**Background**

A rental firm leases delivery robots to hotels. Each robot carries orders from the desk to the guest's room by itself, rides the lift, and returns to a charging dock. Staff and guests change weekly. The units are bumped by luggage trolleys, soiled by spilt drinks and moved by van between sites.

**Goals**

- Carry two orders per trip in separate closed bays, each for a package 200 wide, 250 deep and 200 mm high, up to 10 kg. A guest can open only their own bay.
- Open a bay within 4 s without anything sweeping the space in front of the guest. A closing edge presses with 50 N at most.
- Drive at 1 m/s and stop within 0.4 m on a level, dry floor.
- Work 6 hours per charge on a 24 V system averaging 60 W.
- Detect people, luggage and stair edges ahead.
- Cost less than €4,000 to build.

**Constraints**

- At most 450 wide, 550 deep and 1,100 mm high; turn on the spot within a 650 mm circle, beside a guest in a lift.
- At most 60 kg empty, for two people to load.
- Ramps of 7 degrees; sills of 8 mm.
- Hold on a ramp without power, yet let staff push a stopped robot aside.
- Emergency stop button to IEC 60947-5-5.
- Existing docks touch the rear at 116 and 156 mm above the floor, up to 30 mm off centre. They supply 6 A and show an infrared beacon.
- A technician swaps the battery on site in 10 minutes with hand tools. Scuffed panels are replaced singly. Spills are cleaned up without tools.
- 1,500 robots a year. The maker is a sheet-metal shop with hand assembly. It has no large presses, and costly tooling is allowed only for the parts that guests see or touch.

The designer's answer:

**1. What the floor asks of the drive**

I plan for 50 kg empty and 70 kg loaded, or 687 N. A 7 degree ramp takes 687 × sin 7° = 84 N, which is 2.9 N m on each of two 140 mm wheels. The 8 mm sill asks more, because the casters and the driven wheels must climb it.

**2. Turning beside a guest: driven wheels in the middle**

With the driven axle 170 mm behind the middle, the front corners of a 400 × 490 body with 75 mm corners sweep 874 mm. With the axle in the middle they sweep 572 mm, or 602 mm with the 15 mm contact strip round them. So two wheels, 330 mm apart, drive and steer by their speed difference, and four casters carry the corners.

The wheels are bought 24 V hub motors of 5 N m rated and 9 N m peak. They save separate gearboxes, shafts and housings, which serves the cost aim.

**3. Keeping the middle wheels on the floor**

Six rigid wheels fail at the foot of a ramp, where the middle pair hangs about 10 mm clear. Sprung casters would let the range scanner nod at each stop. So the casters are rigid and each driven wheel trails on an arm, with 18 mm of travel down and 15 mm up.

- The spring is fitted at 120 mm from 138 free: 18 × 9.7 N/mm = 175 N. It presses 50 mm from the pivot and the axle lies 81 mm from it, which gives 108 N at the wheel. With the wheel unit's own weight each wheel bears an estimated 143 N and each caster about 100 N.
- The pivot lies 81 mm ahead of the axle and 59 mm above the floor. Driving force therefore adds 59/81 = 0.73 of itself to the wheel's load, and braking takes as much away.
- Two 75 mm casters climb 8 mm with 200 × 23.2/29.5 = 157 N. That is 5.5 N m per wheel, above the rated torque but below the peak. The driven wheels ask more: the sill's edge meets them 32.5 mm ahead of the axle, where their load grows to 143 × 81/48.5 = 239 N. That takes 7.8 N m each and a friction of 32.5/62 = 0.52.
- Stopping at 1.5 m/s² takes 1²/(2 × 1.5) = 0.33 m and 53 N per wheel. The floor must give a friction of 53/(143 − 38) = 0.5.

**4. Doors that stay out of the corridor**

A hinged door sweeps nearly its own width towards the guest. A roller shutter needs a drum above each bay and has joints that hold spilt drink. Plain leaves that slide up and down need neither.

If both slid up, the upper one would reach 927 + 280 = 1,207 mm, over the height limit. So the upper door slides down in front of the lower one, whose skin lies 16 mm further in, and the lower door slides up behind the upper. The controller opens only one at a time, so the other guest's order stays shut.

**5. Moving and locking a door with one motor**

Two lead screws per door would need a link between them. Instead a worm gearmotor turns one 8 mm cross shaft with a 20-tooth pulley at each end, so both belts move together.

- One turn moves 20 × 5 = 100 mm. At 60 rpm, 280 mm takes 2.8 s.
- 1 N m on a 15.9 mm pitch radius gives 63 N, and I count on 55 N. The upper door with its bands weighs an estimated 1.3 kg, or 13 N.
- The worm locks the bay without power. With the rear shell off, a long hexagon key winds a dead door open.
- The motor could press with 110 N at peak, so the controller limits current to hold a closing edge to 40 N.
- Two 3 mm aluminium bands, 200 mm apart, tie each door to carriages on 9 mm rails and keep it upright.

**6. Seeing luggage without adding length**

A scanner on the lid looks over suitcases. A 60 mm scanner ahead of the base makes the robot 555 mm deep. It therefore sits in a gap between base and tower, scanning at 230 mm over about 220 degrees. Two depth cameras look down through the same gap for stairs. A rear sensor with two infrared receivers finds the dock.

What the sensors miss, the robot would go on pushing. So a contact strip, 15 mm thick, runs round the front cover over the robot's full width, and its touch stops the motors.

**7. A frame that outlives its panels**

A self-supporting moulded body would turn each cracked panel into a structural repair. I separate the two.

- Chassis and base frame: 3 mm steel, joined by eight hexagon pillars.
- Tower: a 5 mm aluminium deck, four 20 × 20 mm aluminium posts, a 3 mm shelf and a 3 mm top plate.
- Door gear: two 3 mm steel plates of one pattern, used left and right.
- Skin and bay liners: 3 mm ABS.
- Bay floors: loose 16 mm high trays that lift out for washing.

**8. Power, stop and service**

The battery is a bought six-cell pack of 20 Ah: 21.6 V × 20 Ah = 432 Wh, or 7.2 h at 60 W. It lies low and slides out backwards. Two brass contacts, 80 × 12 mm, meet the dock. At 6 A a full charge takes at least 3.3 h.

The stop button stands on the lid, behind the screen. On the front cover it would lie at 161 mm, in a recess. Its contacts reach 48 mm below the lid's skin and end 11 mm above the top plate.

The stop button has two break contacts. Each reaches its own stop input and relay, and the contact strip opens both lines. The motors brake first, then spring-applied brakes close.

A switch on the rear shell, 785 mm above the floor, lifts the brakes while it is held. Beside the power switch it would lie at 154 mm, too low to hold while pushing. It draws on a small six-cell battery of its own, since the main one may be flat: 0.7 Ah at the brakes' 0.5 A lasts 1.4 h. The cable trunk rises at the back, out of the scanner's view, and no cable moves with a door.

**How it is made**

- Frame, bands and brackets: laser cut, and folded or rolled where they bend. This suits the shop and needs no press dies.
- Covers, doors and liners: injection moulded, since 1,500 a year repays the moulds and guests see or touch all these parts. They need draft, thin ribs and hidden gates.
- Trays: vacuum formed polypropylene.
- Posts and tray lips: sawn stock. Wheel arms: slices of one aluminium extrusion, whose die costs far less than a mould.
- Pins and shafts: ground stainless bar. Skirts: pressed EPDM.
- Motors, casters, rails, belts, sensors and computers: bought.

**How it goes together**

1. Build each arm, motor and pivot bracket on the bench and screw it to the chassis.
2. Add pillars, casters, motor driver and springs. The base frame's screws draw the springs down.
3. Slide in the battery and fit the base covers.
4. Add deck and posts, then door gear, shelf, bays and top plate.
5. Hang the doors and set their gaps in the slotted holes.
6. Fit side shells and lid, plug in the brake release, then fit the rear shell, which hides the lid's screws.

For a battery swap, remove four screws and the rear cover, two screws in the battery's handle, and the plugs.

**Check against the brief**

- Bay size: met. The tray's flat floor is about 217 × 289 mm, with 224 mm of height over its rim below the lamp, and 210 mm below the lamp's lead at the very back.
- 10 kg per bay: to be tested on the shelf.
- Separate access: to be tested. The worms lock both doors, but the one-door rule lies in software.
- Opening in 4 s: 2.8 s calculated, to be tested. Nothing sweeps forward: met.
- 50 N closing force: to be tested; it rests on the current limit.
- 1 m/s: just reached at the motors' 137 rpm, with no margin for worn tyres, so a faster motor must be chosen, then tested.
- Stop in 0.4 m: 0.33 m calculated, which leaves only 0.07 s for reaction. One turn of the scanner alone takes 0.1 s, which makes 0.43 m, so the braking rate must rise and its grip be worked out. To be tested, also on polished stone.
- 6 hours at 60 W: 7.2 h calculated for a new pack, to be tested. Below 360/432 = 83 % of its capacity a pack must be replaced.
- Size: met, 402 × 510 × 993 mm over the charging contacts, the contact strip and the stop button. That leaves 107 mm of height for a taller lid. Turning circle: met, 572 + 2 × 15 = 602 mm.
- 60 kg: about 50 kg estimated, to be weighed.
- Ramp: torque is sufficient, 2.9 N m against 5 rated. Holding nose-down needs a friction of 42/(143 − 31) = 0.37. To be tested.
- Sill: to be tested; a slow crossing uses peak torque and may slip on a smooth edge, so the least approach speed has to be worked out.
- Holding without power: the brakes give 8 N m against 5.9, to be tested with the ramp.
- Pushing aside: to be tested. The switch sits 785 mm above the floor and must be held while pushing. With a flat main battery its own, once charged, lifts the brakes for 0.7/0.5 = 1.4 h.
- Detection: missed for overhanging tables, which nothing senses; for people, luggage and stair edges to be tested. A third depth camera must look ahead from the lid, whose 20 mm front edge must grow to take its 26 mm case. The camera's seat, its window and its view over the upper door have to be worked out, with the screen that rises with the lid; the model doesn't have this camera. The contact strip on the front cover stops the motors; it ends a push but not the blow, since from 1 m/s the robot still runs on for 0.33 m.
- Stop button: a bought part to the standard. It stands 22 mm proud of its pad on the lid, with its top at 993 mm. From the front it lies 410 mm away, behind the screen, so reaching it is to be tested.
- Dock heights: met, the contacts lie at 116 and 156 mm and reach 40 mm to each side, against 30 off centre. Docking: to be tested.
- Battery swap in 10 minutes: to be tested.
- Single panels: met, though a side shell comes off only after the rear shell and lid, and a door only after the side shells.
- Spills: met on the level, the trays lift out. On a 7 degree ramp a tray holds only about 0.2 litre; more runs out over the liner, so its rim must be raised.
- Cost: not costed; a priced parts list must be held against the €4,000 before release. Hub motors, the folded frame and the shared door gear serve it.

Two further points stay open. Across a slope, a caster starts to lift at an estimated 8.5 degrees. That is 1.5 degrees beyond the steepest ramp, and the drive wheels stand further out than the casters, so a lifted caster does not yet tip the robot. Downhill, the unloading of the braked wheels lengthens a stop, so ramps must be taken slowly: at a friction of 0.5 only about 0.3 m/s² is left on 7 degrees. The controller must cap the speed by the measured slope, which isn't in the model yet.

**What to do next**

1. Redraw the lid's front edge round the third depth camera.
2. Choose the hub motors and set the speed cap by braking tests.
3. Tilt the robot empty, then with only the upper bay loaded. The third depth camera holds up the release.

design.py (build123d, millimetres) builds the pieces and their assembly, and ends with product, the parts list, where each made piece names the folder of its shop programs. Its other words: bodies: what moves as one, the first standing still; joins: how the copies of a body hold; joints: a tree, each at 0 in the pose drawn; stops: copies that meet at the end of a range; couples: gears, screws, belts and cables; rolls: how it runs on the floor; springs: their two ends; cables: drawn only; order: each copy with the way it comes from, and how far; show: about six seconds of the product at work; along: threaded on before the wire is fixed; bends: pressed aside as the other moves; carries: the load of its use; yearly: how many are made in a year; spec: the ratings, loads, sizes and flows of such a product; drives: what moves each axis; tools: tool points with their payload. Part 1 of 4:

FILE: design.py
"""Hotel delivery robot: a two-bay tower with vertically sliding doors on a differential-drive base.

The front looks toward -y. Covers and frame plates are drawn about the robot's upright axis, from the floor.
"""

import functools
import math

from build123d import *


# ---------------------------------------------------------------- outside
WIDTH, DEPTH, CORNER = 400, 490, 75
SIDE, END = WIDTH / 2, DEPTH / 2
CORNER_X, CORNER_Y = SIDE - CORNER, END - CORNER
WALL, SEAM = 3, 1
DRAFT = 0.6                                         # the base's sides and top lean away from its parting
RIB = 1.7                                           # ribs behind the covers
BASE_LOW, BASE_TOP, BASE_SIDE = 36, 217, 201        # heights at the ends; half width at the parting
BASE_TOP_FLANGE, BASE_LOW_FLANGE = 14, 15
SKIRT_INSET, SKIRT_THICK, SKIRT_HIGH = 10, 5, 11
GAP_TOP, GAP_END = 242, -115                        # the lidar's gap
SILL_TOP = 272
DOOR_EDGE, DOOR_INSET = -177, 16
TRAVEL, AJAR = 280, 35
LOWER_DOOR_Z, LOWER_DOOR_TOP = 274, 566
UPPER_DOOR_Z, UPPER_DOOR_TOP = LOWER_DOOR_Z + TRAVEL, 927
SHELL_TOP, NOTCH_X = 913, (182, 191)
SLOT_X, SLOT_Z = 192, (302, 845)
RIM_Z, RIM_TILT = 953, 1.2                          # the lid's rim, at mid depth
CROWN_RISE, CROWN_HALF, CROWN_X = 19.5, 238, 128
WINDOW, GLASS, WINDOW_Y = (226, 140), (220, 135), -47
LENS_D, LENS_Y = 15, -207
BAND_Z = (886, 926)
STOP_AT, STOP_Z, STOP_D, STOP_PAD, STOP_HIGH, STOP_HOLE = (-95, 150), 971, 30, 42, 22, 22.3      # on a level pad of the lid, behind the screen
TOUCH, TOUCH_Z, TOUCH_END, TOUCH_WAY = (15, 30), 80, -217, 40      # the contact strip's thickness and height; it ends where it is as wide as the base
STOP_NOTCH = (3.2, 24.1)                            # the hole's key notch to IEC 60947-5-1
SONAR_X, SONAR_Z, SONAR_D = 13, 201, 16
LIGHT_X, LIGHT_END, LIGHT_Z, LIGHT_HIGH = 77, -187, 168, 18
VENT_D, VENT_Y, VENT_Z = 18, (-50, 15, 80), 250     # low on the left side

# ---------------------------------------------------------------- base
PLATE, STRAP = 3, 2                                 # sheet thicknesses; each is bent on a radius of its own size
FLOOR_Z, WING_Z, STEP_Y = 41, 103, 105              # upper faces of the chassis; outside of its steps
FRAME_Z, FRAME_INSET = 212, 20                      # upper face of the base frame
LIP_Y, LIP_X, LIP_Z = 231, (57, 110), (125, 183)    # the battery slides out between the rear wings and their lips
BED_END, RELIEF = 215, 4                            # the floor runs on under the battery
LEDGE, PARTING_GAP = (18, 2.4, 12), 0.6             # width, thickness and ribs of the front cover's ledges
WHEEL_D, WHEEL_WIDE, WHEEL_X = 140, 45, 165
AXLE_Z, AXLE_D, AXLE_FLATS, AXLE_END, AXLE_PINCH = WHEEL_D / 2, 16, 14, 90, 0.2
WHEEL_BAY, AXLE_BAY = (139, 78), (73, 28)           # a hub motor drops out through these
# Each wheel trails on an arm. Its load rises by 0.7 of its driving force and falls by 0.7 of its braking force, which keeps the tower level.
PIVOT_Y, PIVOT_Z, PIVOT_D, PIVOT_PLAY = -81, 59, 10, 0.05
DROOP, BUMP = 13, 11                                # degrees: 18 mm down and 15 up
CARRIER_X, CARRIER_WIDE, CARRIER_NOSE, CARRIER_TOP, CARRIER_WALL = 107, 60, 10, 30, 6      # nose and top from the pivot
CAP, CAP_HOLES, CAP_THREAD = (32, 42, 6), (16, 26), 13
BUSH_D, BUSH_LONG, BUSH_FLANGE, END_PLAY = 12, 15, (18, 1), 0.8
CHEEK_NOSE, CHEEK_TOP, BRACKET_Z = 9, 16, (47, 96)
BUFFER, REBOUND_Y, BUMP_Z = (20, 8), -45, 78
SPRING_ARM, SPRING_Z, SPRING_PILOT = 50, PIVOT_Z + CARRIER_TOP, (24, 5.3, 5)
SPRING_D, SPRING_WIRE, SPRING_COILS, SPRING_FREE = 34, 4, 10, 138      # 9.7 N/mm: each wheel bears 143 N, and the casters the rest
SPRING_LONG = FRAME_Z - PLATE - SPRING_Z
CASTER_X, CASTER_Y, CASTER_D, CASTER_WIDE, CASTER_TRAIL = 123, 168, 75, 24, 20
CASTER_PLATE, CASTER_PITCH = (60, 2.5), 46
PILLAR_FLATS = 14
BATTERY, BATTERY_Y, BATTERY_STRAP_Y, BATTERY_STRAP_WIDE, BATTERY_FOOT_X, PAD = (110, 200, 100), 105, 45, 30, 72, 2
BATTERY_BACK = BATTERY_Y + BATTERY[1] / 2
SEAT_Z, HANDLE_WIDE, HANDLE_X = (116, 193), 18, (35, 70)      # screws in the lips; the handle's screws into the battery and into the lips
DRIVER, DRIVER_Y = (150, 97, 31), -169
COMPUTER, COMPUTER_Y = (150, 110, 38), 5
IMU_AT = (0, 105)
LIDAR_Y, LIDAR_BODY, LIDAR_SEAT, LIDAR_HEAD = -186, 60, 192, (220, 240)
LIDAR_BAY, LIDAR_FOOT_X = (42, -150), 54
GAP_FLOOR, GAP_WALL = 218, 2.5
DEPTH_CAMERA, DEPTH_X, DEPTH_Y, DEPTH_TILT, DEPTH_EARS = (40, 24, 26), 62, -212, 28, 25
CONTACT, CONTACT_Z, CONTACT_SLEEVE = (80, 12, 5), (116, 156), 7
FAN, FAN_PITCH, FAN_AT, FAN_BOSS = 50, 40, (-86, 154), 7
ROCKER, ROCKER_AT, RELEASE_AT = (19, 12.7), (74, 154), (30, 785)      # the brake release sits at hand height
RECEIVER_X, RECEIVER_D = 39, 5                      # the dock sensor's infrared eyes
COVER_SOCKET, COVER_SOCKET_AT = (28, 12, 18), (40, 172)
WASHER, WAVE_WASHER, PIVOT_WASHER = (9, 4.3, 0.8), (9, 4.3, 0.5), (12, 6.4, 1.6)
CLIP, CLIP_X, CLIP_Y = (24, 12, 18), 62, (-70, -10)      # the harness runs in these, clear of the springs
CLIP_LANES = [(-6.5, 10), (0.5, 10), (7, 6)]        # outward from a clip's middle, and down from the frame
BOARD = 1.6
POWER_BOARD, POWER_Y, POWER_STANDOFF = (200, 110), 115, 10      # it hangs face down under the base frame
POWER_Z = FRAME_Z - POWER_STANDOFF
LED_BOARD, LED_HOLE_X, LED_PLUG_X, LED_X, LED_Y = (100, 16), 45, -34, 113, -214

# ---------------------------------------------------------------- tower
DECK, DECK_Z, DECK_INSET = 5, SILL_TOP - WALL, 10
SHELF_Z, SHELF_FRONT, SHELF_RIM, SHELF_BEND = 636, -199, 660, 4
TOP_Z = 909
POST, FRONT_POST, REAR_POST = 20, (168, -80), (110, 220)
POST_LONG = TOP_Z - PLATE - DECK_Z
LINER, LINER_FRONT, LINER_FLANGE, LINER_DRAFT = (282, 260, 350), -202, 8, 1
FASCIA, FASCIA_LOW = (165, 27), 5                   # where the wings beside a bay's mouth end, and begin over its floor
LAMP, LAMP_AT, LAMP_WAY = (280, 10, 3), 160, (0, 236)      # on a liner's ceiling; the hole in its back wall
TRAY, TRAY_WALL, TRAY_DRAFT, TRAY_Y = (228, 300, 16), 1.6, 15, -15
TRAY_LIP, TRAY_LIP_Y = (236, 12, 8), -175
TRUNK, SENSOR_WAY, TRUNK_HOLE = (0, 185), (0, -124), 25
SIDE_PLATE_X = FRONT_POST[0] - POST / 2             # outer face of the drive plates
SIDE_PLATE_Y, SIDE_PLATE_LEG = (-168, 40), (-138, 850)
SERVICE_HATCH = (190, 126)                          # in the deck, over the computer
RAIL, RAIL_PITCH, CARRIAGE, CARRIAGE_HOLES = (9, 6.5, 550), 20, (20, 10, 40), (15, 16)      # MGN9H
CARRIAGE_THREAD = 3
BOW_HIGH, BOW_RISE, STAY_RISE = 50, 55, 200         # the bow's middle over the door's lower edge, and the stay's over the bow's
CARRIAGE_Z = LOWER_DOOR_Z + BOW_RISE
RAIL_Z = CARRIAGE_Z + (TRAVEL + STAY_RISE) / 2
RAIL_HOLES = [RAIL_Z + RAIL_PITCH * (k - 13.5) for k in range(28)]
RAIL_SCREW_Z = [RAIL_HOLES[k] for k in (3, 6, 9, 16, 21, 26)]
TEETH, BELT_PITCH, BELT_WIDE, BELT_BACK, BELT_TOOTH = 20, 5, 9, 1.7, 3.05      # HTD 5M
PULLEY_D, PULLEY_FLANGE, PULLEY_LONG = 30.7, 36, 19
SHAFT_D, SHAFT_PLAY, SHAFT_Z, IDLER_Z, SHAFT_END = 8, 0.01, 610, 260, 183
BEARING, BEARING_FLANGE = (16, 5), (18, 1.1)        # F688
BEARING_SEAT = BEARING[0] - 0.01                    # M7
CLAMP, CLAMP_LUG, CLAMP_DROP, CLAMP_PITCH = (22, 7, 26), 17, 34, 16
CLAMP_PLATE, CLAMP_THREAD, CLAMP_LUG_Y, CLAMP_STEP = 1.5, 10, (-8, 8), 1
CLAMP_CROSS = {"upper": 12.5, "lower": 19.5}        # holes for the bow, ahead of the belt's back
GEARBOX, GEARBOX_HOLES, MOTOR_D, MOTOR_END = (34, 58, 40), [(-15, -14), (-15, 14), (25, -14), (25, 14)], 34, 108
MOTOR_DIP, MOTOR_KEY = 5, 4                         # with the rear shell off, a long key passes under the other cross shaft and winds a door by hand
SWITCH, SWITCH_Y, SWITCH_PITCH, SWITCH_OUTLET = (16, 12, 24), -4.5, 17, 3.5
SWITCH_Z = (CARRIAGE_Z - CLAMP_DROP, CARRIAGE_Z - CLAMP_DROP + TRAVEL)
DOOR_BOARD, DOOR_BOARD_Y, DOOR_STANDOFF = (120, 70), 120, 10
RESERVE, RESERVE_AT = (56, 44, 30), (65, 180)       # the brake release's battery, on the shelf behind the upper bay
HEAD_BOARD, HEAD_Y, HEAD_STANDOFF = (146, 102), 96, 8
BAND_WALL, BAND_INSET, BAND_DRAFT, TOP_INSET = 2.5, (15.5, 31), 0.7, 37      # the band's outer and inner wall; the top plate's front edge
STRIP, STRIP_Z, STRIP_END = (8, 2), 907, -185
STUD, STUD_THREAD, LID_SLIDE = (6, 10, 2), 6, 10    # neck, head and its height; the lid slides forward to lock
SPEAKER, SPEAKER_AT = 50, (70, 178)
SCREEN, SCREEN_Z, SCREEN_EAR = (244, 165, 8), 960, 1.5
GASKET, GASKET_Z = (3, 2), SCREEN_Z + 1.3           # the lid's rim squeezes it by a third
LENS_SEAT, CAMERA_Z = 946, 932

# Each door: its inset, its rail's seat and place, its cross shaft, its belt's plane, the side of its motor, how far it stands over its lowest place.
DOORS = {
    "upper": dict(inset=0, z=UPPER_DOOR_Z, seat=SIDE_PLATE_X + POST, rail=FRONT_POST[1], shaft=0, belt=177, motor=-1, lift=TRAVEL - AJAR),
    "lower": dict(inset=DOOR_INSET, z=LOWER_DOOR_Z, seat=SIDE_PLATE_X, rail=-155, shaft=-120, belt=170, motor=1, lift=0),
}


def pair(x, y):
    """A place on the right and its twin on the left."""
    return [(-x, y), (x, y)]


def four(dx, dy, x=0, y=0):
    """The corners of a pattern of dx by dy about x, y."""
    return [(x + i * dx / 2, y + j * dy / 2) for j in (-1, 1) for i in (-1, 1)]


# ---------------------------------------------------------------- screw patterns
CLEAR = {2.2: 2.5, 2.9: 3.2, 3: 3.4, 4: 4.5, 5: 5.5, 6: 6.6}
PILOT = {2.2: 1.7, 2.9: 2.3}
PITCH = {3: 0.5, 4: 0.7, 5: 0.8, 6: 1}
CLINCH_HOLE, STANDOFF_HOLE = {4: 5.4, 5: 6.4}, 4.2
CASTERS = four(2 * CASTER_X, 2 * CASTER_Y)
CASTER_SCREWS = [p for c in CASTERS for p in four(CASTER_PITCH, CASTER_PITCH, *c)]
SPRINGS = pair(CARRIER_X, PIVOT_Y + SPRING_ARM)
BRACKET_HOLES = four(36, 31, 0, 70.5)               # x from a bracket's middle, z
BRACKET_SCREWS = [(s * CARRIER_X + x, z) for s in (-1, 1) for x, z in BRACKET_HOLES]
PILLARS = four(330, 256) + four(170, 390)
SPACERS = pair(120, -95) + pair(120, 175)
BATTERY_SCREWS = pair(BATTERY_FOOT_X, BATTERY_STRAP_Y)
PACK_SCREWS, HANDLE_SCREWS = (pair(x, SEAT_Z[0]) for x in HANDLE_X)
DRIVER_SCREWS = four(140, 70, 0, DRIVER_Y)
COMPUTER_SCREWS = four(164, 80, 0, COMPUTER_Y)
IMU_SCREWS = pair(22, IMU_AT[1])
POWER_HOLES = four(190, 100) + [(10, -5), (10, 50)]
POWER_SCREWS = [(x, POWER_Y - y) for x, y in POWER_HOLES]
DEPTH_SCREWS = [(x + u, y) for x, y in pair(DEPTH_X, DEPTH_Y) for u in (-DEPTH_EARS, DEPTH_EARS)]
LIDAR_HOLES = four(40, 40, 0, LIDAR_Y)
LIDAR_FEET = four(2 * LIDAR_FOOT_X, 36, 0, LIDAR_Y)
GAP_SCREWS = pair(70, -112)
COVER_SEATS = [p for z in SEAT_Z for p in pair(95, z)]               # x, z
LEDGE_SCREWS = pair(92, -213)
SONAR_SCREWS = pair(30, SONAR_Z)
LIGHT_SCREWS = [(s * (LED_X + u), LIGHT_Z) for s in (-1, 1) for u in (-LED_HOLE_X, LED_HOLE_X)]
CONTACT_SCREWS = [p for z in CONTACT_Z for p in pair(25, z)]
FAN_SCREWS = four(FAN_PITCH, FAN_PITCH, *FAN_AT)
POSTS = pair(*FRONT_POST) + pair(*REAR_POST)
SILL_SCREWS = [(x, -213) for x in (-100, 0, 100)]
LIP_SCREWS, LINER_SCREWS = pair(110, TRAY_LIP_Y), pair(110, 95)
PLATE_SCREW_Z = (335, 450, 565)
SHELF_SCREW_Y, SHELF_SCREW_Z = (-128, -10), 651
SHELL_TIE, SHELL_PROPS = (160, SHELF_SCREW_Z), [(31, 450), (31, 645)]      # y, z
TIE_LONG = 30
SHELL_SCREW_Z = (330, 600, 870)
TAB_X, TAB_Y, DECK_PADS = 181, (-140, 0, 140), (-160, -60, 100)
BOW_SCREWS = [(x, z) for x in (-115, 0, 115) for z in (-14, 14)]     # x, z about the bow's middle
BAND_SCREWS = [(0, -186)] + pair(146, -182)
LID_STUDS, LID_SCREWS = pair(126, -186), pair(160, 185) + pair(60, 220)
SCREEN_SCREWS = four(262, 104, 0, WINDOW_Y)
CAMERA_SCREWS = pair(17, LENS_Y)
DOOR_BOARD_HOLES = four(110, 60)
HEAD_HOLES = four(136, 92)
SMALL_WAY = 10
SPEAKER_SCREWS = four(42, 42, *SPEAKER_AT)

# Where each socket stands on its board, from the board's middle
POWER_SOCKETS = {"battery": (-78, -39), "gauge": (-88, -22), "drive": (17, -39), "cover": (82, -30), "tower": (-12, 4), "computer": (32, -10), "head": (28, 30),
                 "control": (-62, 48), "lights": (-8, 48), "strip": (40, 48), "stop": (-30, -39)}
DOOR_SOCKETS = {"supply": (5, -28), "upper motor": (-34, 28), "lower motor": (34, 28), "upper switches": (-54, -4), "lower switches": (54, -4),
                "band": (24, -28), "upper lamp": (33, -28), "lower lamp": (42, -28), "reserve": (14, -28)}
SWITCH_SOCKET_Y = (6, -6)                           # the low switch's plug and the high one's


# ================================================================ planes, sketches and features that many pieces share
def tan(degrees):
    return math.tan(math.radians(degrees))


def polar(radius, degrees):
    return radius * math.cos(math.radians(degrees)), radius * math.sin(math.radians(degrees))


def level(z):
    """Sketch in x, y; looks up."""
    return Plane.XY.offset(z)


def across(y):
    """Sketch in x, z; looks forward."""
    return Plane.XZ.offset(-y)


def along(x):
    """Sketch in y, z; looks to the right."""
    return Plane.YZ.offset(x)


def plan(z, inset=0):
    """The robot's footprint, so far inside its skin."""
    with BuildSketch(level(z)) as sketch:
        RectangleRounded(WIDTH - 2 * inset, DEPTH - 2 * inset, CORNER - inset)
    return sketch.sketch


def outline(plane, points, radius=0):
    with BuildSketch(plane) as sketch:
        Polygon(*(points if Face(Wire.make_polygon(points)).normal_at().Z > 0 else points[::-1]), align=None)
        if radius:
            fillet(sketch.vertices(), radius)
    return sketch.sketch


def patch(plane, u, v, radius=0):
    """A rectangle between the two u and the two v."""
    return outline(plane, [(u[0], v[0]), (u[1], v[0]), (u[1], v[1]), (u[0], v[1])], radius)


def discs(plane, points, d):
    with BuildSketch(plane) as sketch:
        with Locations(*points):
            Circle(d / 2)
    return sketch.sketch


def slots(plane, points, long, wide, angle=0):
    with BuildSketch(plane) as sketch:
        with Locations(*points):
            SlotOverall(long, wide, rotation=angle)
    return sketch.sketch


def grille(plane, centre, d, pitch, wide, count):
    """Level slots that fill a circle."""
    with BuildSketch(plane) as sketch:
        for v in (pitch * (k - (count - 1) / 2) for k in range(count)):
            with Locations((centre[0], centre[1] + v)):
                SlotOverall(round(2 * math.sqrt(d ** 2 / 4 - v ** 2)), wide)
    return sketch.sketch


def span(middle, size):
    return middle - size / 2, middle + size / 2


def block(x, y, z):
    """The room between the two x, y and z."""
    (x0, x1), (y0, y1), (z0, z1) = sorted(x), sorted(y), sorted(z)
    return Solid.make_box(x1 - x0, y1 - y0, z1 - z0, Plane((x0, y0, z0)))


def slab(inset, z0, z1):
    return Solid.extrude(plan(z0, inset).face(), (0, 0, z1 - z0))


def pins(plane, points, d, long, taper=0):
    """Round posts from the plane, along its normal or (long < 0) against it, that widen by the taper."""
    far = d / 2 + abs(long) * tan(taper)
    seats = [Plane(plane.from_local_coords(p), z_dir=plane.z_dir * math.copysign(1, long)) for p in points]
    return [Solid.make_cone(d / 2, far, abs(long), s) if taper else Solid.make_cylinder(d / 2, abs(long), s) for s in seats]


def holes(plane, points, d, deep, taper=0):
    add(pins(plane, points, d, deep, -taper), mode=Mode.SUBTRACT)


def tapped(plane, points, d, deep):
    """Blind threads, drilled three pitches further."""
    holes(plane, points, d, deep)
    holes(plane, points, d - PITCH[d], deep + math.copysign(3 * PITCH[d], deep))


def countersunk(plane, points, d, deep):
    """Holes for ISO 10642 heads, flush with the plane, against its normal."""
    holes(plane, points, CLEAR[d], -deep)
    holes(plane, points, 2.24 * d, -(2.24 * d - CLEAR[d]) / 2, 45)


def fin(plane, u, v, high, draft=DRAFT):
    """A drafted rib or pad that stands on the plane, along its normal or (high < 0) against it."""
    less = abs(high) * tan(draft)
    tip = patch(plane.offset(high), (u[0] + less, u[1] - less), (v[0] + less, v[1] - less))
    return Solid.make_loft([patch(plane, u, v).wire(), tip.wire()], ruled=True)


def lathed(points):
    """Revolves a half section (radius, height) about z."""
    revolve(outline(Plane.XZ, points), Axis.Z)


def folded(plane, points, thick, radius=None):
    """The section of a sheet whose middle line runs through the points, folded at right angles; the inner radius is its thickness, unless given."""
    radius = radius or thick
    path = [Vector(*p) for p in points]
    ways = [(b - a).normalized() for a, b in zip(path, path[1:])]
    left = [Vector(-w.Y, w.X) * (thick / 2) for w in ways]
    shifts = [left[0], *(a + b for a, b in zip(left, left[1:])), left[-1]]
    with BuildSketch(plane) as sketch:
        add(outline(Plane.XY, [p + s for p, s in zip(path, shifts)] + [p - s for p, s in zip(path, shifts)][::-1]))
        for p, s, a, b in zip(path[1:], shifts[1:], ways, ways[1:]):
            inward = s * a.cross(b).Z
            fillet(sketch.vertices().sort_by_distance(p + inward)[0], radius)
            fillet(sketch.vertices().sort_by_distance(p - inward)[0], radius + thick)
    return sketch.sketch


def on(plane, points, way=1):
    """Places on the plane, with z along its normal or against it."""
    return [Location(Plane(plane.from_local_coords(p), x_dir=plane.x_dir, z_dir=plane.z_dir * way)) for p in points]


def outboard(side, x, y, z, way=1, x_dir=(0, 1, 0)):
    """A place on the left (-1) or the right (1), with z outward and x to the back."""
    return Location(Plane((side * x, y, z), x_dir=x_dir, z_dir=(side * way, 0, 0)))


FAR = (-1200, 1200)
FRONT = block(FAR, (-300, DOOR_EDGE), FAR)          # all that lies ahead of the doors' edges


# ================================================================ covers of the base
def base_plan(z, inset, past=0):
    """The front half of the base's footprint; its sides lean in from the parting."""
    side = BASE_SIDE - inset
    with BuildSketch(level(z)) as sketch:
        add(outline(Plane.XY, [(-side - past * tan(DRAFT), past), (-side + (END - inset) * tan(DRAFT), inset - END),
                               (side - (END - inset) * tan(DRAFT), inset - END), (side + past * tan(DRAFT), past)]))
        fillet(sketch.vertices().group_by(Axis.Y)[0], CORNER - inset)
    return sketch.sketch


def base_top(y):
    return BASE_TOP + (END - abs(y)) * tan(DRAFT)


@functools.cache
def base_tub(inset, past=0):
    """The front half of the base as a solid, so far inside its skin, running so far past the parting."""
    rise = (END + 20) * tan(DRAFT)
    with BuildPart() as tub:
        extrude(base_plan(0, inset, past), 300)
        extrude(outline(along(-250), [(-END, BASE_LOW + inset), (20, BASE_LOW + inset - rise), (20, BASE_TOP - inset + rise), (-END, BASE_TOP - inset)]),
                500, mode=Mode.INTERSECT)
        for end, radius in ((0, 10), (-1, 5)):
            rim = tub.faces().sort_by(Axis.Z)[end].edges().filter_by(lambda e: e.center().Y < past - 1)
            fillet(rim, radius - inset)
    return tub.part


@functools.cache
def base_openings():
    """What lies open in the top and the bottom of a base cover, with the wheels' room."""
    with BuildPart() as room:
        extrude(base_plan(130, BASE_TOP_FLANGE, 10), 170)
        extrude(base_plan(130, BASE_LOW_FLANGE, 10), -170)
        extrude(base_plan(60, 9, 10) & patch(level(60), FAR, (-74, 10)), -100)
    return room.part


@functools.cache
def base_shell():
    with BuildPart() as shell:
        add(base_tub(0))
        add(base_tub(WALL, 5), mode=Mode.SUBTRACT)
        add(base_openings(), mode=Mode.SUBTRACT)
    return shell.part


def base_layer(outer, inner):
    """The front half's wall between two insets, about the height of the lights."""
    return Solid.extrude(base_plan(LIGHT_Z - 30, outer).face(), (0, 0, 60)) - Solid.extrude(base_plan(LIGHT_Z - 40, inner, 5).face(), (0, 0, 80))


def light_shape(more, end=LIGHT_END):
    """The right light, grown by so much, as seen from the front."""
    long = 160
    strip = slots(across(end + more), [(LIGHT_X + long / 2, LIGHT_Z)], long + 2 * more, LIGHT_HIGH + 2 * more)
    return Solid.extrude(strip.face(), (0, -80, 0))


def both(shape):
    return [shape, shape.mirror(Plane.YZ)]


@functools.cache
def light_pocket():
    return light_shape(0) & base_layer(-5, WALL)


def lap(play, y):
    """The inner half of the side walls at the parting, where the rear cover reaches into the front one."""
    return both(block((BASE_SIDE - WALL - 1, BASE_SIDE - WALL / 2 + play), y, (BASE_LOW + 14 - play, BASE_TOP - 12 + play)))


def stop_notch():
    x, y = STOP_AT
    return block(span(x, STOP_NOTCH[0]), (y + STOP_HOLE / 2 - 1, y + STOP_NOTCH[1] - STOP_HOLE / 2), (STOP_Z - WALL - 1, STOP_Z + 1))


def rocker_hole(at):
    """A rocker's cut-out in the robot's rear face."""
    return patch(across(END), span(at[0], ROCKER[0] + 0.2), span(at[1], ROCKER[1] + 0.2))


def sonar_seats(side):
    """Two ports in a cover's end, and two bosses behind them."""
    holes(across(side * END), pair(SONAR_X, SONAR_Z), SONAR_D + 0.4, side * WALL)
    add(pins(across(side * LIP_Y), SONAR_SCREWS, 6, -side * (END - LIP_Y - WALL + 0.5), 1))
    holes(across(side * LIP_Y), SONAR_SCREWS, PILOT[2.9], -side * 10.5, 0.5)


@functools.cache
def make_front_cover():
    face, inside = across(-END), across(WALL - END)
    with BuildPart() as cover:
        add(base_shell())
        add([*lap(0.1, (-3.5, 1)), block(FAR, (-PARTING_GAP, 1), FAR)], mode=Mode.SUBTRACT)
        # a pocket for each light lens, with windows for the LEDs
        add(both(light_shape(WALL) & base_layer(WALL / 2, 2 * WALL - 0.5)))
        add(both(light_pocket()), mode=Mode.SUBTRACT)
        for x in ((LIGHT_X + 6, LED_X + LED_HOLE_X - 7), (LED_X + LED_HOLE_X + 7, 184)):
            add(both(Solid.extrude(patch(across(-190), x, span(LIGHT_Z, 10), 3).face(), (0, -70, 0))), mode=Mode.SUBTRACT)
        # the way in for the contact strip's lead, and the sonar's ports
        holes(face, [(TOUCH_WAY, TOUCH_Z)], 4, -WALL)
        sonar_seats(-1)
        # ledges that are screwed to the chassis from below, bosses that bear on the frame, and those of the LED boards
        for x, y in LEDGE_SCREWS:
            top, reach = WING_Z - PLATE, y + 7 + END - WALL
            extrude(patch(inside, span(x, LEDGE[0]), (top - LEDGE[1], top)), -reach)
            add([fin(inside, span(x + u, RIB + 0.3), (top - LEDGE[2], top - 0.5), -reach) for u in span(0, LEDGE[0] - RIB - 0.7)])
        holes(level(WING_Z - PLATE), LEDGE_SCREWS, CLEAR[5], -LEDGE[1])
        add(pins(across(-LIP_Y), COVER_SEATS, 9, END - LIP_Y - WALL + 0.5, 1))
        holes(across(-LIP_Y), COVER_SEATS, 6, 10.5, 0.5)
        room = base_tub(WALL + 0.5, 5) + both(light_shape(1) & base_layer(WALL + 1, 10))
        for x, z in LIGHT_SCREWS:
            reach = room if abs(x) > LIGHT_X else base_tub(WALL / 2, 5)
            add(pins(across(LED_Y), [(x, z)], 6, 40, 0.7)[0] & reach)
        holes(across(LED_Y), LIGHT_SCREWS, PILOT[2.9], 14, 0.5)
    return cover.part


@functools.cache
def make_rear_cover():
    """The front cover's shell turned round, with the fan, the power switch, the dock sensor and the charging contacts."""
    face, inside = across(END), across(END - WALL)
    with BuildPart() as cover:
        add(base_shell().rotate(Axis.Z, 180))
        add([tongue & block((-BASE_SIDE + WALL, -BASE_SIDE), FAR, FAR).fuse(block((BASE_SIDE - WALL, BASE_SIDE), FAR, FAR)) for tongue in lap(-0.1, (-2.8, 0))])
        add(pins(across(LIP_Y), COVER_SEATS, 14.5, -(END - LIP_Y - WALL + 0.5), 2))
        holes(face, COVER_SEATS, 10.5, END - LIP_Y - 2.5, 2)
        holes(face, COVER_SEATS, CLEAR[4], END - LIP_Y)
        holes(face, CONTACT_SCREWS[::2], CONTACT_SLEEVE + 0.2, WALL)
        holes(face, CONTACT_SCREWS[1::2], CLEAR[4], WALL)
        extrude(rocker_hole(ROCKER_AT), WALL, mode=Mode.SUBTRACT)
        sonar_seats(1)
        holes(face, pair(RECEIVER_X, SONAR_Z), RECEIVER_D + 0.4, WALL)
        add(pins(inside.offset(FAN_BOSS), FAN_SCREWS, 6, -FAN_BOSS, 1))
        holes(inside.offset(FAN_BOSS), FAN_SCREWS, PILOT[2.9], -FAN_BOSS - 0.6)
        extrude(grille(face, FAN_AT, FAN - 4, 7, 3.5, 7), WALL, mode=Mode.SUBTRACT)
    return cover.part


@functools.cache
def make_right_light():
    low, high = span(LIGHT_Z, LIGHT_HIGH - 1)
    with BuildPart() as lens:
        extrude(base_plan(low, 0), high - low)
        for z, way in ((low, -1), (high, 1)):      # its edges lean by 5 degrees
            extrude(base_plan(z, 0), way * WALL * tan(5), taper=85)
        add(light_shape(-0.2), mode=Mode.INTERSECT)
        add(base_layer(0, WALL), mode=Mode.INTERSECT)
    return lens.part


@functools.cache
def make_left_light():
    with BuildPart() as lens:
        add(make_right_light())
        mirror(about=Plane.YZ, mode=Mode.REPLACE)
    return lens.part


@functools.cache
def make_skirt():
    """A rubber guard under each base cover; it hangs from z = 0."""
    with BuildPart() as skirt:
        extrude(base_plan(0, SKIRT_INSET), -SKIRT_HIGH, taper=1)
        extrude(base_plan(-SKIRT_HIGH, SKIRT_INSET + SKIRT_THICK - 0.2, 5), SKIRT_HIGH, taper=1, mode=Mode.SUBTRACT)
        add(block(FAR, (-80, 20), FAR), mode=Mode.SUBTRACT)
    return skirt.part


@functools.cache
def make_gap_cover():
    """The floor and the back wall of the lidar's gap."""
    under = GAP_FLOOR - GAP_WALL
    wall = [(-182, GAP_END), (-45, -146), (45, -146), (182, GAP_END)]
    with BuildPart() as cover:
        extrude(base_plan(under, BASE_TOP_FLANGE + 0.5), GAP_WALL)
        extrude(outline(level(under), [(-200, -111), (-104, -111), (-90, -100), (90, -100), (104, -111), (200, -111), (200, 10), (-200, 10)]), GAP_WALL, mode=Mode.SUBTRACT)
        extrude(outline(level(GAP_FLOOR), wall + [(x, y + GAP_WALL) for x, y in wall[::-1]]), GAP_TOP - SEAM - GAP_FLOOR, taper=0.7)
        extrude(patch(level(under), span(0, LIDAR_BODY + 2), span(LIDAR_Y, LIDAR_BODY + 2), 9), GAP_WALL, mode=Mode.SUBTRACT)
        extrude(patch(level(under), span(SENSOR_WAY[0], TRUNK_HOLE + 10), (-140, 0), 6), GAP_WALL, mode=Mode.SUBTRACT)      # for the sensors' leads
        add(pins(level(FRAME_Z), GAP_SCREWS, 9, under - FRAME_Z, 2))
        holes(level(FRAME_Z), GAP_SCREWS, CLEAR[4], GAP_FLOOR - FRAME_Z)
        add([fin(level(under), span(x, RIB), (-220, -160), FRAME_Z - under, 2) for x in (-130, -70, 70, 130)])
    return cover.part


# ================================================================ covers of the tower
@functools.cache
def sill_body(inset):
    with BuildPart() as body:
        extrude(plan(GAP_TOP, inset), SILL_TOP - GAP_TOP - inset, taper=1)
        fillet(body.faces().sort_by(Axis.Z)[-1].edges(), 5 - inset)
    return body.part


@functools.cache
def make_sill():
    with BuildPart() as sill:
        add(sill_body(0))
        add(sill_body(WALL), mode=Mode.SUBTRACT)
        extrude(outline(level(GAP_TOP), [(-210, DOOR_EDGE), (210, DOOR_EDGE), (210, 260), (-210, 260)]), 40, taper=-0.6, mode=Mode.SUBTRACT)
        extrude(patch(level(DECK_Z), span(0, LINER[0] + 2 * LINER_FLANGE + 2), (LINER_FRONT - 0.5, 0), 2), WALL, mode=Mode.SUBTRACT)
        holes(level(DECK_Z), SILL_SCREWS, CLEAR[4], WALL)
    return sill.part


def notch(more):
    """The upper door's outline from the front, grown by so much: its upper corners step down."""
    right = [(NOTCH_X[0] + more / 2, UPPER_DOOR_TOP + more), (NOTCH_X[1] + more / 2, SHELL_TOP + more), (SIDE + 5, SHELL_TOP + more), (SIDE + 5, UPPER_DOOR_Z)]
    return outline(across(DOOR_EDGE + more), [(-x, z) for x, z in right[::-1]] + right)


def bow_face(name):
    """How far inside the skin the outer face of a door's bow lies."""
    return SIDE - DOORS[name]["seat"] - CARRIAGE[1] - PLATE


def door_leaf(name, top):
    door = DOORS[name]
    inside, seat = door["inset"] + WALL - END, bow_face(name) - END
    bosses = [(x, door["z"] + BOW_RISE + rise + z) for rise in (0, STAY_RISE) for x, z in BOW_SCREWS]
    with BuildPart() as leaf:
        add(slab(door["inset"], door["z"], top))
        add(slab(door["inset"] + WALL, door["z"], top), mode=Mode.SUBTRACT)
        add(FRONT, mode=Mode.INTERSECT)
        # ribs, and bosses for the bow and the stay
        add([fin(across(inside), span(x, RIB), (door["z"] + 100, top - 6), -5, 1) for x in (-60, 60)])
        add([fin(across(inside), span(0, 2 * CORNER_X - 4), span(z, RIB), -4, 1) for z in (door["z"] + 110, top - 10)])
        add(pins(across(seat), bosses, 7.5, seat - inside, 1))
        holes(across(seat), bosses, 4, seat - inside, 0.5)
    return leaf.part


@functools.cache
def make_upper_door():
    with BuildPart() as door:
        add(door_leaf("upper", UPPER_DOOR_TOP))
        extrude(notch(0), 80, mode=Mode.INTERSECT)
    return door.part


@functools.cache
def make_lower_door():
    with BuildPart() as door:
        add(door_leaf("lower", LOWER_DOOR_TOP))
    return door.part


SHELL_FRONT, SHELL_BACK = DOOR_EDGE + SEAM, CORNER_Y
TONGUE_Y, TONGUE_X = (-60, 100), 185.5


@functools.cache
def make_right_shell():
    inside = along(SIDE - WALL)
    edge = [(SHELL_FRONT, GAP_TOP), (GAP_END - 8, GAP_TOP), (GAP_END, GAP_TOP - 8), *[(y, base_top(y) + SEAM) for y in (GAP_END, 0, SHELL_BACK)],
            (SHELL_BACK, SHELL_TOP), (SHELL_FRONT, SHELL_TOP)]
    jamb = (SHELL_FRONT, SHELL_FRONT + WALL)
    with BuildPart() as shell:
        extrude(outline(inside, edge), WALL)
        # the jamb behind the doors' edges, which leaves the slot for their bows and stays
        add(fin(inside, jamb, (GAP_TOP, SHELL_TOP), SLOT_X - SIDE + WALL))
        add(fin(inside, jamb, (SILL_TOP + SEAM, SLOT_Z[0]), -16))
        add(fin(inside, jamb, (SLOT_Z[1], TOP_Z - 12), FASCIA[0] + 2 - SIDE + WALL))
        # ribs: where the upper door's gear runs, only upright ones, between the tracks of its screw heads
        add([fin(inside, span(y, RIB), (280, 890), -4.5, 1) for y in (-100, -50, 50, 140)])
        add([fin(inside, (front, 160), span(z, RIB), -4, 1) for front, z in ((-10, 290), (-10, 470), (-10, 660), (-160, 880))])
        # pads against the deck, a boss for the tie to the shelf, props against the drive plate, slotted tabs for the top plate, tongues that hook into the base
        add([fin(inside, span(y, RIB), span(DECK_Z - DECK / 2, 12), WALL + 0.2 - DECK_INSET, 1) for y in DECK_PADS])
        for x, points, d, bore in ((SIDE_PLATE_X - PLATE + TIE_LONG, [SHELL_TIE], 8.8, 5), (SIDE_PLATE_X + 0.2, SHELL_PROPS, 16.4, 14)):
            add(pins(along(x), points, d, SIDE - WALL - x, DRAFT))
            holes(along(x), points, bore, SIDE - WALL - x, DRAFT)
        for y in TAB_Y:
            extrude(patch(inside, span(y, 14), (TOP_Z, TOP_Z + WALL)), TAB_X - 5 - SIDE + WALL)
            extrude(slots(level(TOP_Z), [(TAB_X - 5, y)], 10 + CLEAR[4], CLEAR[4]), WALL, mode=Mode.SUBTRACT)
        for y in TONGUE_Y:
            z = base_top(abs(y) + 20) + SEAM
            hook = [(SIDE, z), (SIDE, z + WALL), (TONGUE_X - WALL, z + WALL - 0.2), (TONGUE_X - WALL, z - 5), (TONGUE_X - 1, z - 5), (TONGUE_X, z - 3), (TONGUE_X, z - 0.2)]
            extrude(outline(across(y), hook), 20, both=True)
    return shell.part


@functools.cache
def make_left_shell():
    with BuildPart() as shell:
        add(make_right_shell())
        mirror(about=Plane.YZ, mode=Mode.REPLACE)
        for y in VENT_Y:                            # round vents beside the computer
            extrude(grille(along(-SIDE), (y, VENT_Z), VENT_D, 4.5, 3, 4), WALL, mode=Mode.SUBTRACT)
    return shell.part


REAR_EDGE = SHELL_BACK + SEAM
SHELL_SCREWS = [p for z in SHELL_SCREW_Z for p in pair(REAR_POST[0], z)]
SHELL_SEAT = REAR_POST[1] + POST / 2


@functools.cache
def make_rear_shell():
    """It wraps the rear corners, and is vented behind the computer and the speaker."""
    low, face, inside = base_top(REAR_EDGE) + SEAM, across(END), across(END - WALL)
    with BuildPart() as shell:
        add(slab(0, low, SHELL_TOP))
        add(slab(WALL, low, SHELL_TOP), mode=Mode.SUBTRACT)
        add(block(FAR, (REAR_EDGE, 300), FAR), mode=Mode.INTERSECT)
        add([fin(inside, span(x, RIB), (280, 830), 5, 1) for x in (-60, 60)])
        add([fin(inside, span(0, 2 * CORNER_X - 4), span(z, RIB), 4, 1) for z in (290, 470, 650, 820)])
        add(pins(across(SHELL_SEAT), SHELL_SCREWS, 14.5, -(END - SHELL_SEAT - WALL + 0.5), 2))
        holes(face, SHELL_SCREWS, 10.5, END - SHELL_SEAT - 2.5, 2)
        holes(face, SHELL_SCREWS, CLEAR[4], END - SHELL_SEAT)
        extrude(slots(face, [(10 * k, z) for k in range(-8, 9) for z in (243, 866)], 28, 3.5, 90), WALL, mode=Mode.SUBTRACT)
        extrude(rocker_hole(RELEASE_AT), WALL, mode=Mode.SUBTRACT)
    return shell.part


RIM = Plane((0, 0, RIM_Z), x_dir=(1, 0, 0), z_dir=(0, -math.sin(math.radians(RIM_TILT)), math.cos(math.radians(RIM_TILT))))
LID_DRAFT = 0.8


@functools.cache
def lid_body(inset):
    """The lid as a solid, so far inside its skin: a flat rim, and a band that arches over it from front to back between hollow flanks."""
    arch = (CROWN_HALF ** 2 + CROWN_RISE ** 2) / (2 * CROWN_RISE)
    top = CROWN_RISE - 1.06 * inset
    with BuildPart() as crown:
        with BuildSketch(Plane.XZ):
            with BuildLine() as line:
                Polyline((0, top), (CROWN_X, top), (CROWN_X + 16, top - 8))
                TangentArc((CROWN_X + 16, top - 8), (CROWN_X + 62, top - CROWN_RISE - 1), tangent=(2, -1))
                fillet(line.vertices().sort_by_distance((CROWN_X, top))[0], 15 - inset)
                Polyline((CROWN_X + 62, top - CROWN_RISE - 1), (CROWN_X + 62, -30), (0, -30), (0, top))
            make_face()
            mirror(about=Plane.YZ)
        revolve(axis=Axis((0, 0, CROWN_RISE - arch), (1, 0, 0)), revolution_arc=20)
    with BuildPart() as body:
        extrude(plan(SHELL_TOP + SEAM, inset), 60, taper=LID_DRAFT)
        split(bisect_by=RIM.offset(-inset), keep=Keep.BOTTOM)
        fillet(body.faces().sort_by(Axis.Z)[-1].edges(), 4 - inset)
        arched = crown.part.rotate(Axis((0, 0, CROWN_RISE - arch), (1, 0, 0)), -10) & block(FAR, FAR, (-inset - 0.2, 50))
        add(RIM.location * arched)
    return body.part


def window(z, more=0):
    return patch(level(z), span(0, WINDOW[0] + 2 * more), span(WINDOW_Y, WINDOW[1] + 2 * more), 2 + more)


@functools.cache
def make_lid():
    room = lid_body(WALL / 2) + slab(10, TOP_Z - 5, SHELL_TOP + 5)
    with BuildPart() as lid:
        add(lid_body(0))
        add(lid_body(WALL), mode=Mode.SUBTRACT)
        extrude(notch(SEAM), 80, mode=Mode.SUBTRACT)
        # bosses for the top plate, the screen, the camera and its lens
        for z, points, d in ((TOP_Z, LID_STUDS + LID_SCREWS, 9), (SCREEN_Z - SCREEN[2] + SCREEN_EAR, SCREEN_SCREWS, 6), (CAMERA_Z + BOARD, CAMERA_SCREWS, 5), (LENS_SEAT, [(0, LENS_Y)], 20)):
            add([boss & room for boss in pins(level(z), points, d, 70, 0.6)])
        holes(level(TOP_Z), LID_STUDS + LID_SCREWS, 5, 10)
        add([core & lid_body(WALL - 0.5) for core in pins(level(TOP_Z + 10), LID_STUDS + LID_SCREWS, 5, 60, -0.6)], mode=Mode.SUBTRACT)
        holes(level(SCREEN_Z - SCREEN[2] + SCREEN_EAR), SCREEN_SCREWS, PILOT[2.9], 9.5)
        holes(level(CAMERA_Z + BOARD), CAMERA_SCREWS, PILOT[2.2], 9)
        holes(level(LENS_SEAT), [(0, LENS_Y)], LENS_D, 20, -0.6)
        add(extrude(window(GASKET_Z, GASKET[0] - 1), 15, taper=-1, mode=Mode.PRIVATE) & room)      # a level rim that presses on the screen's gasket
        extrude(window(GASKET_Z), 25, taper=-1, mode=Mode.SUBTRACT)
        # a level pad for the stop button, hollow below
        add(pins(level(STOP_Z), [STOP_AT], STOP_PAD, -9, 1))
        holes(level(STOP_Z - WALL), [STOP_AT], STOP_PAD - 2 * WALL, -20, -0.6)
        holes(level(STOP_Z), [STOP_AT], STOP_HOLE, -WALL)
        add(stop_notch(), mode=Mode.SUBTRACT)
    return lid.part


LENS_SKIN = Plane((0, 0, 7.8), x_dir=(1, 0, 0), z_dir=(0, -tan(9), 1))


@functools.cache
def make_lens():
    """A dark cap over the camera, level with the lid; z = 0 is its seat."""
    with BuildPart() as lens:
        extrude(discs(level(0), [(0, 0)], LENS_D - 0.2), 12, taper=0.6)
        split(bisect_by=LENS_SKIN, keep=Keep.BOTTOM)
        extrude(discs(level(0), [(0, 0)], 19), -1.5)
        add(pins(level(-1.5), [(0, 0)], LENS_D - 3.2, 14, -1)[0].split(LENS_SKIN.offset(-1.5), Keep.BOTTOM), mode=Mode.SUBTRACT)
    return lens.part


def band_layer(inset, z0, z1, lean):
    """All that lies within one face of the light band, which leans out (1) or in (-1) from the band's floor."""
    with BuildPart() as layer:
        extrude(plan(z0, inset - lean * (z0 - BAND_Z[0]) * tan(BAND_DRAFT)), z1 - z0, taper=-lean * BAND_DRAFT)
    return layer.part


def behind_band():
    with BuildPart() as room:
        extrude(patch(level(BAND_Z[0]), (-250, 250), (DOOR_EDGE - 0.5, 300)), 100, taper=-BAND_DRAFT)
    return room.part


@functools.cache
def make_light_band():
    """An opal trough that shows over the upper door as soon as this opens; its inner wall carries the LED strip."""
    (low, top), (outer, inner) = BAND_Z, BAND_INSET
    with BuildPart() as band:
        add(band_layer(outer, low, top, 1))
        add(band_layer(outer + BAND_WALL, low + BAND_WALL, top, 1), mode=Mode.SUBTRACT)
        add(band_layer(inner, low, TOP_Z + WALL, -1))
        add(band_layer(inner + BAND_WALL, low, top, -1), mode=Mode.SUBTRACT)
        with BuildSketch(level(TOP_Z)):                # ears
            for x, y in BAND_SCREWS:
                out = Vector(x - math.copysign(min(abs(x), CORNER_X), x), y + CORNER_Y).normalized()
                add(slots(Plane.XY, [Vector(x, y) + out * 20], 52, 12, math.degrees(math.atan2(out.Y, out.X))))
            add(plan(0, inner + BAND_WALL / 2), mode=Mode.INTERSECT)
        extrude(amount=WALL)
        holes(level(TOP_Z), BAND_SCREWS, CLEAR[4], WALL)
        add(behind_band(), mode=Mode.SUBTRACT)
    return band.part


# ================================================================ chassis and suspension
def frame_plan():
    """The outline of the chassis and the base frame, with their lips."""
    with BuildSketch() as sketch:
        add(plan(0, FRAME_INSET))
        for x in (LIP_X, (-LIP_X[1], -LIP_X[0])):
            add(patch(Plane.XY, x, (-END, END)))
    return sketch.sketch


@functools.cache
def make_chassis():
    """A low floor for the battery, and raised wings over the casters; the front step carries the wheels' pivots."""
    half = PLATE / 2
    rear = [(STEP_Y - half, FLOOR_Z - half), (STEP_Y - half, WING_Z - half), (LIP_Y - half, WING_Z - half), (LIP_Y - half, LIP_Z[0])]
    with BuildPart() as chassis:
        extrude(folded(along(0), [(-y, z) for y, z in rear[::-1]] + rear, PLATE), SIDE, both=True)
        extrude(frame_plan(), LIP_Z[0], mode=Mode.INTERSECT)
        # the rear wing is parted for the battery, whose bed stays flat
        bend, bed = STEP_Y - 2 * PLATE, LIP_X[0] - RELIEF
        add(block(span(0, 2 * LIP_X[0]), (bend, END), FAR), mode=Mode.SUBTRACT)
        extrude(patch(level(FLOOR_Z), span(0, 2 * bed), (0, BED_END), 8), -PLATE)
        extrude(slots(level(FLOOR_Z), pair(bed + RELIEF / 2, bend), 4 * PLATE, RELIEF, 90), -PLATE, mode=Mode.SUBTRACT)
        for x, y in (WHEEL_BAY, AXLE_BAY):
            add(both(Solid.extrude(patch(level(0), (x, 250), span(0, 2 * y), 8).face(), (0, 0, 60))), mode=Mode.SUBTRACT)
        holes(across(-STEP_Y), BRACKET_SCREWS, CLEAR[5], -PLATE)
        holes(level(FLOOR_Z), BATTERY_SCREWS, CLINCH_HOLE[5], -PLATE)
        holes(level(WING_Z), CASTER_SCREWS, CLINCH_HOLE[5], -PLATE)
        holes(level(WING_Z), PILLARS, CLEAR[6], -PLATE)
        holes(level(WING_Z), DRIVER_SCREWS + LEDGE_SCREWS, CLINCH_HOLE[4], -PLATE)
        holes(across(LIP_Y), HANDLE_SCREWS, CLINCH_HOLE[5], PLATE)
        holes(across(LIP_Y), COVER_SEATS[:2], CLINCH_HOLE[4], PLATE)
    return chassis.part


@functools.cache
def make_base_frame():
    half, top = PLATE / 2, level(FRAME_Z)
    rear = [(LIP_Y - half, FRAME_Z - half), (LIP_Y - half, LIP_Z[1])]
    with BuildPart() as frame:
        extrude(folded(along(0), [(-y, z) for y, z in rear[::-1]] + rear, PLATE), SIDE, both=True)
        extrude(frame_plan(), FRAME_Z, mode=Mode.INTERSECT)
        extrude(patch(top, span(0, 2 * LIDAR_BAY[0]), (-300, LIDAR_BAY[1]), 6), -PLATE, mode=Mode.SUBTRACT)
        extrude(slots(top, pair(155, 0), 170, 26, 90), -PLATE, mode=Mode.SUBTRACT)      # the fan draws the computer's warm air through these
        holes(top, PILLARS + SPACERS, CLEAR[6], -PLATE)
        holes(top, SPRINGS, CLINCH_HOLE[5], -PLATE)
        holes(top, POWER_SCREWS, STANDOFF_HOLE, -PLATE)
        holes(top, COMPUTER_SCREWS + LIDAR_FEET + GAP_SCREWS, CLINCH_HOLE[4], -PLATE)
        holes(top, IMU_SCREWS, 3, -PLATE)
        holes(top, [TRUNK, SENSOR_WAY], TRUNK_HOLE, -PLATE)
        holes(across(LIP_Y), COVER_SEATS[2:], CLINCH_HOLE[4], PLATE)
    return frame.part


THREAD_DEEP = 15
PILLAR_LONG, SPACER_LONG = FRAME_Z - PLATE - WING_Z, DECK_Z - DECK - FRAME_Z
CHEEK_X = CARRIER_WIDE / 2 + BUSH_FLANGE[1] + END_PLAY / 2      # inner faces of a bracket's cheeks
PIVOT_LONG = 2 * (CHEEK_X + PLATE)
LEAD_IN = 0.5


def tapped_ends(long):
    tapped(level(0), [(0, 0)], 6, THREAD_DEEP)
    tapped(level(long), [(0, 0)], 6, -THREAD_DEEP)


def hexagon_post(long):
    """A spanner holds it while its screws are tightened."""
    r, corner = PILLAR_FLATS / 2 - LEAD_IN, 3
    with BuildPart() as post:
        with BuildSketch():
            RegularPolygon(PILLAR_FLATS / 2, 6, major_radius=False)
        extrude(amount=long)
        revolve(outline(Plane.XZ, [(0, 0), (r, 0), (r + corner, corner), (r + corner, long - corner), (r, long), (0, long)]), Axis.Z, mode=Mode.INTERSECT)
        tapped_ends(long)
    return post.part


@functools.cache
def make_pillar():
    return hexagon_post(PILLAR_LONG)


@functools.cache
def make_deck_spacer():
    return hexagon_post(SPACER_LONG)


@functools.cache
def make_pivot_pin():
    """It lies in the reamed holes of both cheeks, between two washers."""
    r = (PIVOT_D - PIVOT_PLAY) / 2
    with BuildPart() as pin:
        lathed([(0, 0), (r - LEAD_IN, 0), (r, LEAD_IN), (r, PIVOT_LONG - LEAD_IN), (r - LEAD_IN, PIVOT_LONG), (0, PIVOT_LONG)])
        tapped_ends(PIVOT_LONG)
    return pin.part


BRACKET_BACK = PLATE - STEP_Y - PIVOT_Y             # its face on the chassis' step, from the pivot


@functools.cache
def make_pivot_bracket():
    """Drawn about the middle of the pivot."""
    x, web, (low, top) = CHEEK_X + PLATE / 2, BRACKET_BACK + PLATE / 2, (z - PIVOT_Z for z in BRACKET_Z)
    cheek = [(-50, low), (CHEEK_NOSE, low), (CHEEK_NOSE, CHEEK_NOSE), (BRACKET_BACK + CHEEK_TOP, top), (-50, top)]
    with BuildPart() as bracket:
        extrude(folded(level(low), [(-x, 2 * CHEEK_NOSE), (-x, web), (x, web), (x, 2 * CHEEK_NOSE)], PLATE), top - low)
        extrude(outline(along(0), cheek, 6), PIVOT_LONG, both=True, mode=Mode.INTERSECT)
        holes(along(-PIVOT_LONG / 2), [(0, 0)], PIVOT_D, PIVOT_LONG)
        holes(across(BRACKET_BACK), [(u, z - PIVOT_Z) for u, z in BRACKET_HOLES], CLINCH_HOLE[5], -PLATE)
    return bracket.part


CARRIER_UNDER = AXLE_Z - AXLE_FLATS / 2 + AXLE_PINCH - PIVOT_Z      # the face for the cap, from the pivot
CAP_SCREWS = four(*CAP_HOLES, 0, -PIVOT_Y)

def carrier_section():
    """A hollow extrusion, about the pivot. Its underside lies level at full droop and its front upright at full bump, flat on their buffers."""
    under, front, tail = polar(CARRIER_NOSE, DROOP - 90), polar(CARRIER_NOSE, 180 - BUMP), CAP[1] / 2 - PIVOT_Y
    heel, brow = (SPRING_ARM, under[1] + (SPRING_ARM - under[0]) * tan(DROOP)), front[0] + (CARRIER_TOP - front[1]) * tan(BUMP)
    roof, end = CARRIER_TOP - CARRIER_WALL, tail - CAP[1]
    with BuildSketch() as chamber:
        add(outline(Plane.XY, [(0, -5), (end, end * tan(DROOP) - 5), (end, roof), (0, roof)]))
        Circle(CARRIER_NOSE + 1, mode=Mode.SUBTRACT)
        fillet(chamber.vertices(), 2)
    with BuildSketch() as section:
        add(outline(Plane.XY, [front, under, heel, (end - 1, CARRIER_UNDER), (tail, CARRIER_UNDER), (tail, CARRIER_TOP), (brow, CARRIER_TOP)]))
        fillet(section.vertices().group_by(Axis.Y)[-1], 2)
        Circle(CARRIER_NOSE)
        add(patch(Plane.XY, span(-PIVOT_Y, AXLE_D + 0.2), (0, CARRIER_UNDER + AXLE_FLATS - AXLE_PINCH), 0.5), mode=Mode.SUBTRACT)
        add(chamber.sketch, mode=Mode.SUBTRACT)
    return section.sketch


@functools.cache
def make_wheel_carrier():
    """The trailing arm. The axle's upper flat bears in the slot; the cap presses on its lower one, with 2 N m on each screw."""
    with BuildPart() as carrier:
        extrude(along(0) * carrier_section(), CARRIER_WIDE / 2, both=True)
        holes(along(-CARRIER_WIDE / 2), [(0, 0)], BUSH_D, CARRIER_WIDE)
        for side in (-1, 1):
            holes(along(side * CARRIER_WIDE / 2), [(0, 0)], BUSH_D + 2 * LEAD_IN, -side * LEAD_IN, 45)
        tapped(level(CARRIER_UNDER), CAP_SCREWS, 5, CAP_THREAD)
        holes(level(CARRIER_TOP), [(0, SPRING_ARM)], 5, -CARRIER_WALL)
    return carrier.part


@functools.cache
def make_axle_cap():
    with BuildPart() as cap:
        extrude(patch(level(0), span(0, CAP[0]), span(0, CAP[1]), 4), CAP[2])
        holes(level(0), four(*CAP_HOLES), CLEAR[5], CAP[2])
    return cap.part


def make_wheel_spring():
    return sleeve(SPRING_D, SPRING_D - 2 * SPRING_WIRE, SPRING_LONG)      # the room that its coils take


@functools.cache
def make_battery_strap():
    half, x, top = STRAP / 2, BATTERY[0] / 2 + 0.5 + STRAP / 2, BATTERY[2] + PAD + STRAP / 2
    right = [(x, top), (x, half), (BATTERY_FOOT_X + 9, half)]
    with BuildPart() as strap:
        extrude(folded(across(0), [(-u, z) for u, z in right[::-1]] + right, STRAP), BATTERY_STRAP_WIDE / 2, both=True)
        holes(level(0), pair(BATTERY_FOOT_X, 0), CLEAR[5], STRAP)
    return strap.part


def make_battery_handle():
    """It stays on the battery, which is drawn out by its ends; two screws in the rear lips lock it."""
    half, x = STRAP / 2, BATTERY[0] / 2 - STRAP / 2
    right = [(x, BATTERY_BACK + half), (x, LIP_Y + half), (HANDLE_X[1] + 12, LIP_Y + half)]
    with BuildPart() as handle:
        extrude(folded(level(SEAT_Z[0]), [(-u, y) for u, y in right[::-1]] + right, STRAP), HANDLE_WIDE / 2, both=True)
        holes(across(BATTERY_BACK), PACK_SCREWS, CLEAR[5], -STRAP)
        holes(across(LIP_Y), HANDLE_SCREWS, CLEAR[6], -STRAP)
    return handle.part


@functools.cache
def make_lidar_bracket():
    half, x = STRAP / 2, LIDAR_BODY / 2 + 4
    right = [(x, LIDAR_SEAT - half), (x, FRAME_Z - PLATE - half), (LIDAR_FOOT_X + 8, FRAME_Z - PLATE - half)]
    with BuildPart() as bracket:
        extrude(folded(across(LIDAR_Y), [(-u, z) for u, z in right[::-1]] + right, STRAP), LIDAR_BODY / 2 - 2, both=True)
        holes(level(LIDAR_SEAT), LIDAR_HOLES, CLEAR[3], -STRAP)
        holes(level(FRAME_Z - PLATE), LIDAR_FEET, CLEAR[4], -STRAP)
    return bracket.part


@functools.cache
def make_charging_contact():
    with BuildPart() as contact:
        extrude(slots(level(0), [(0, 0)], *CONTACT[:2]), CONTACT[2])
        holes(level(0), pair(CONTACT_SCREWS[1][0], 0), 4, CONTACT[2])
    return contact.part


# ================================================================ frame of the tower
@functools.cache
def make_deck():
    top = level(DECK_Z)
    with BuildPart() as deck:
        extrude(plan(DECK_Z, DECK_INSET), -DECK)
        for door in DOORS.values():                 # room for the idlers
            add(both(Solid.extrude(patch(top, (138, 250), span(door["shaft"], 44), 5).face(), (0, 0, -DECK))), mode=Mode.SUBTRACT)
        extrude(patch(top, span(0, SERVICE_HATCH[0]), span(COMPUTER_Y, SERVICE_HATCH[1]), 8), -DECK, mode=Mode.SUBTRACT)
        countersunk(top, SPACERS, 6, DECK)
        holes(top, POSTS, CLEAR[6], -DECK)
        holes(top, SILL_SCREWS + LIP_SCREWS + LINER_SCREWS, 4, -DECK)
        holes(top, DEPTH_SCREWS, 3, -DECK)
        holes(top, [TRUNK], TRUNK_HOLE, -DECK)
    return deck.part


POST_BORE, POST_VOID, POST_VOIDS = 5, 4, four(12, 12)


def post_section(z):
    """A 20 x 20 extrusion: a screw port in a cross that takes threads from each side."""
    with BuildSketch(level(z)) as sketch:
        RectangleRounded(POST, POST, 1)
        Circle(POST_BORE / 2, mode=Mode.SUBTRACT)
        with Locations(*POST_VOIDS):
            RectangleRounded(POST_VOID, POST_VOID, 1, mode=Mode.SUBTRACT)
    return sketch.sketch


# Threads in the posts' sides: the side (along x), the size, the heights over the floor.
FRONT_POST_THREADS = [(1, 3, RAIL_SCREW_Z), (-1, 4, PLATE_SCREW_Z)]
REAR_POST_THREADS = [(1, 4, SHELL_SCREW_Z), (-1, 4, [SHELF_SCREW_Z])]
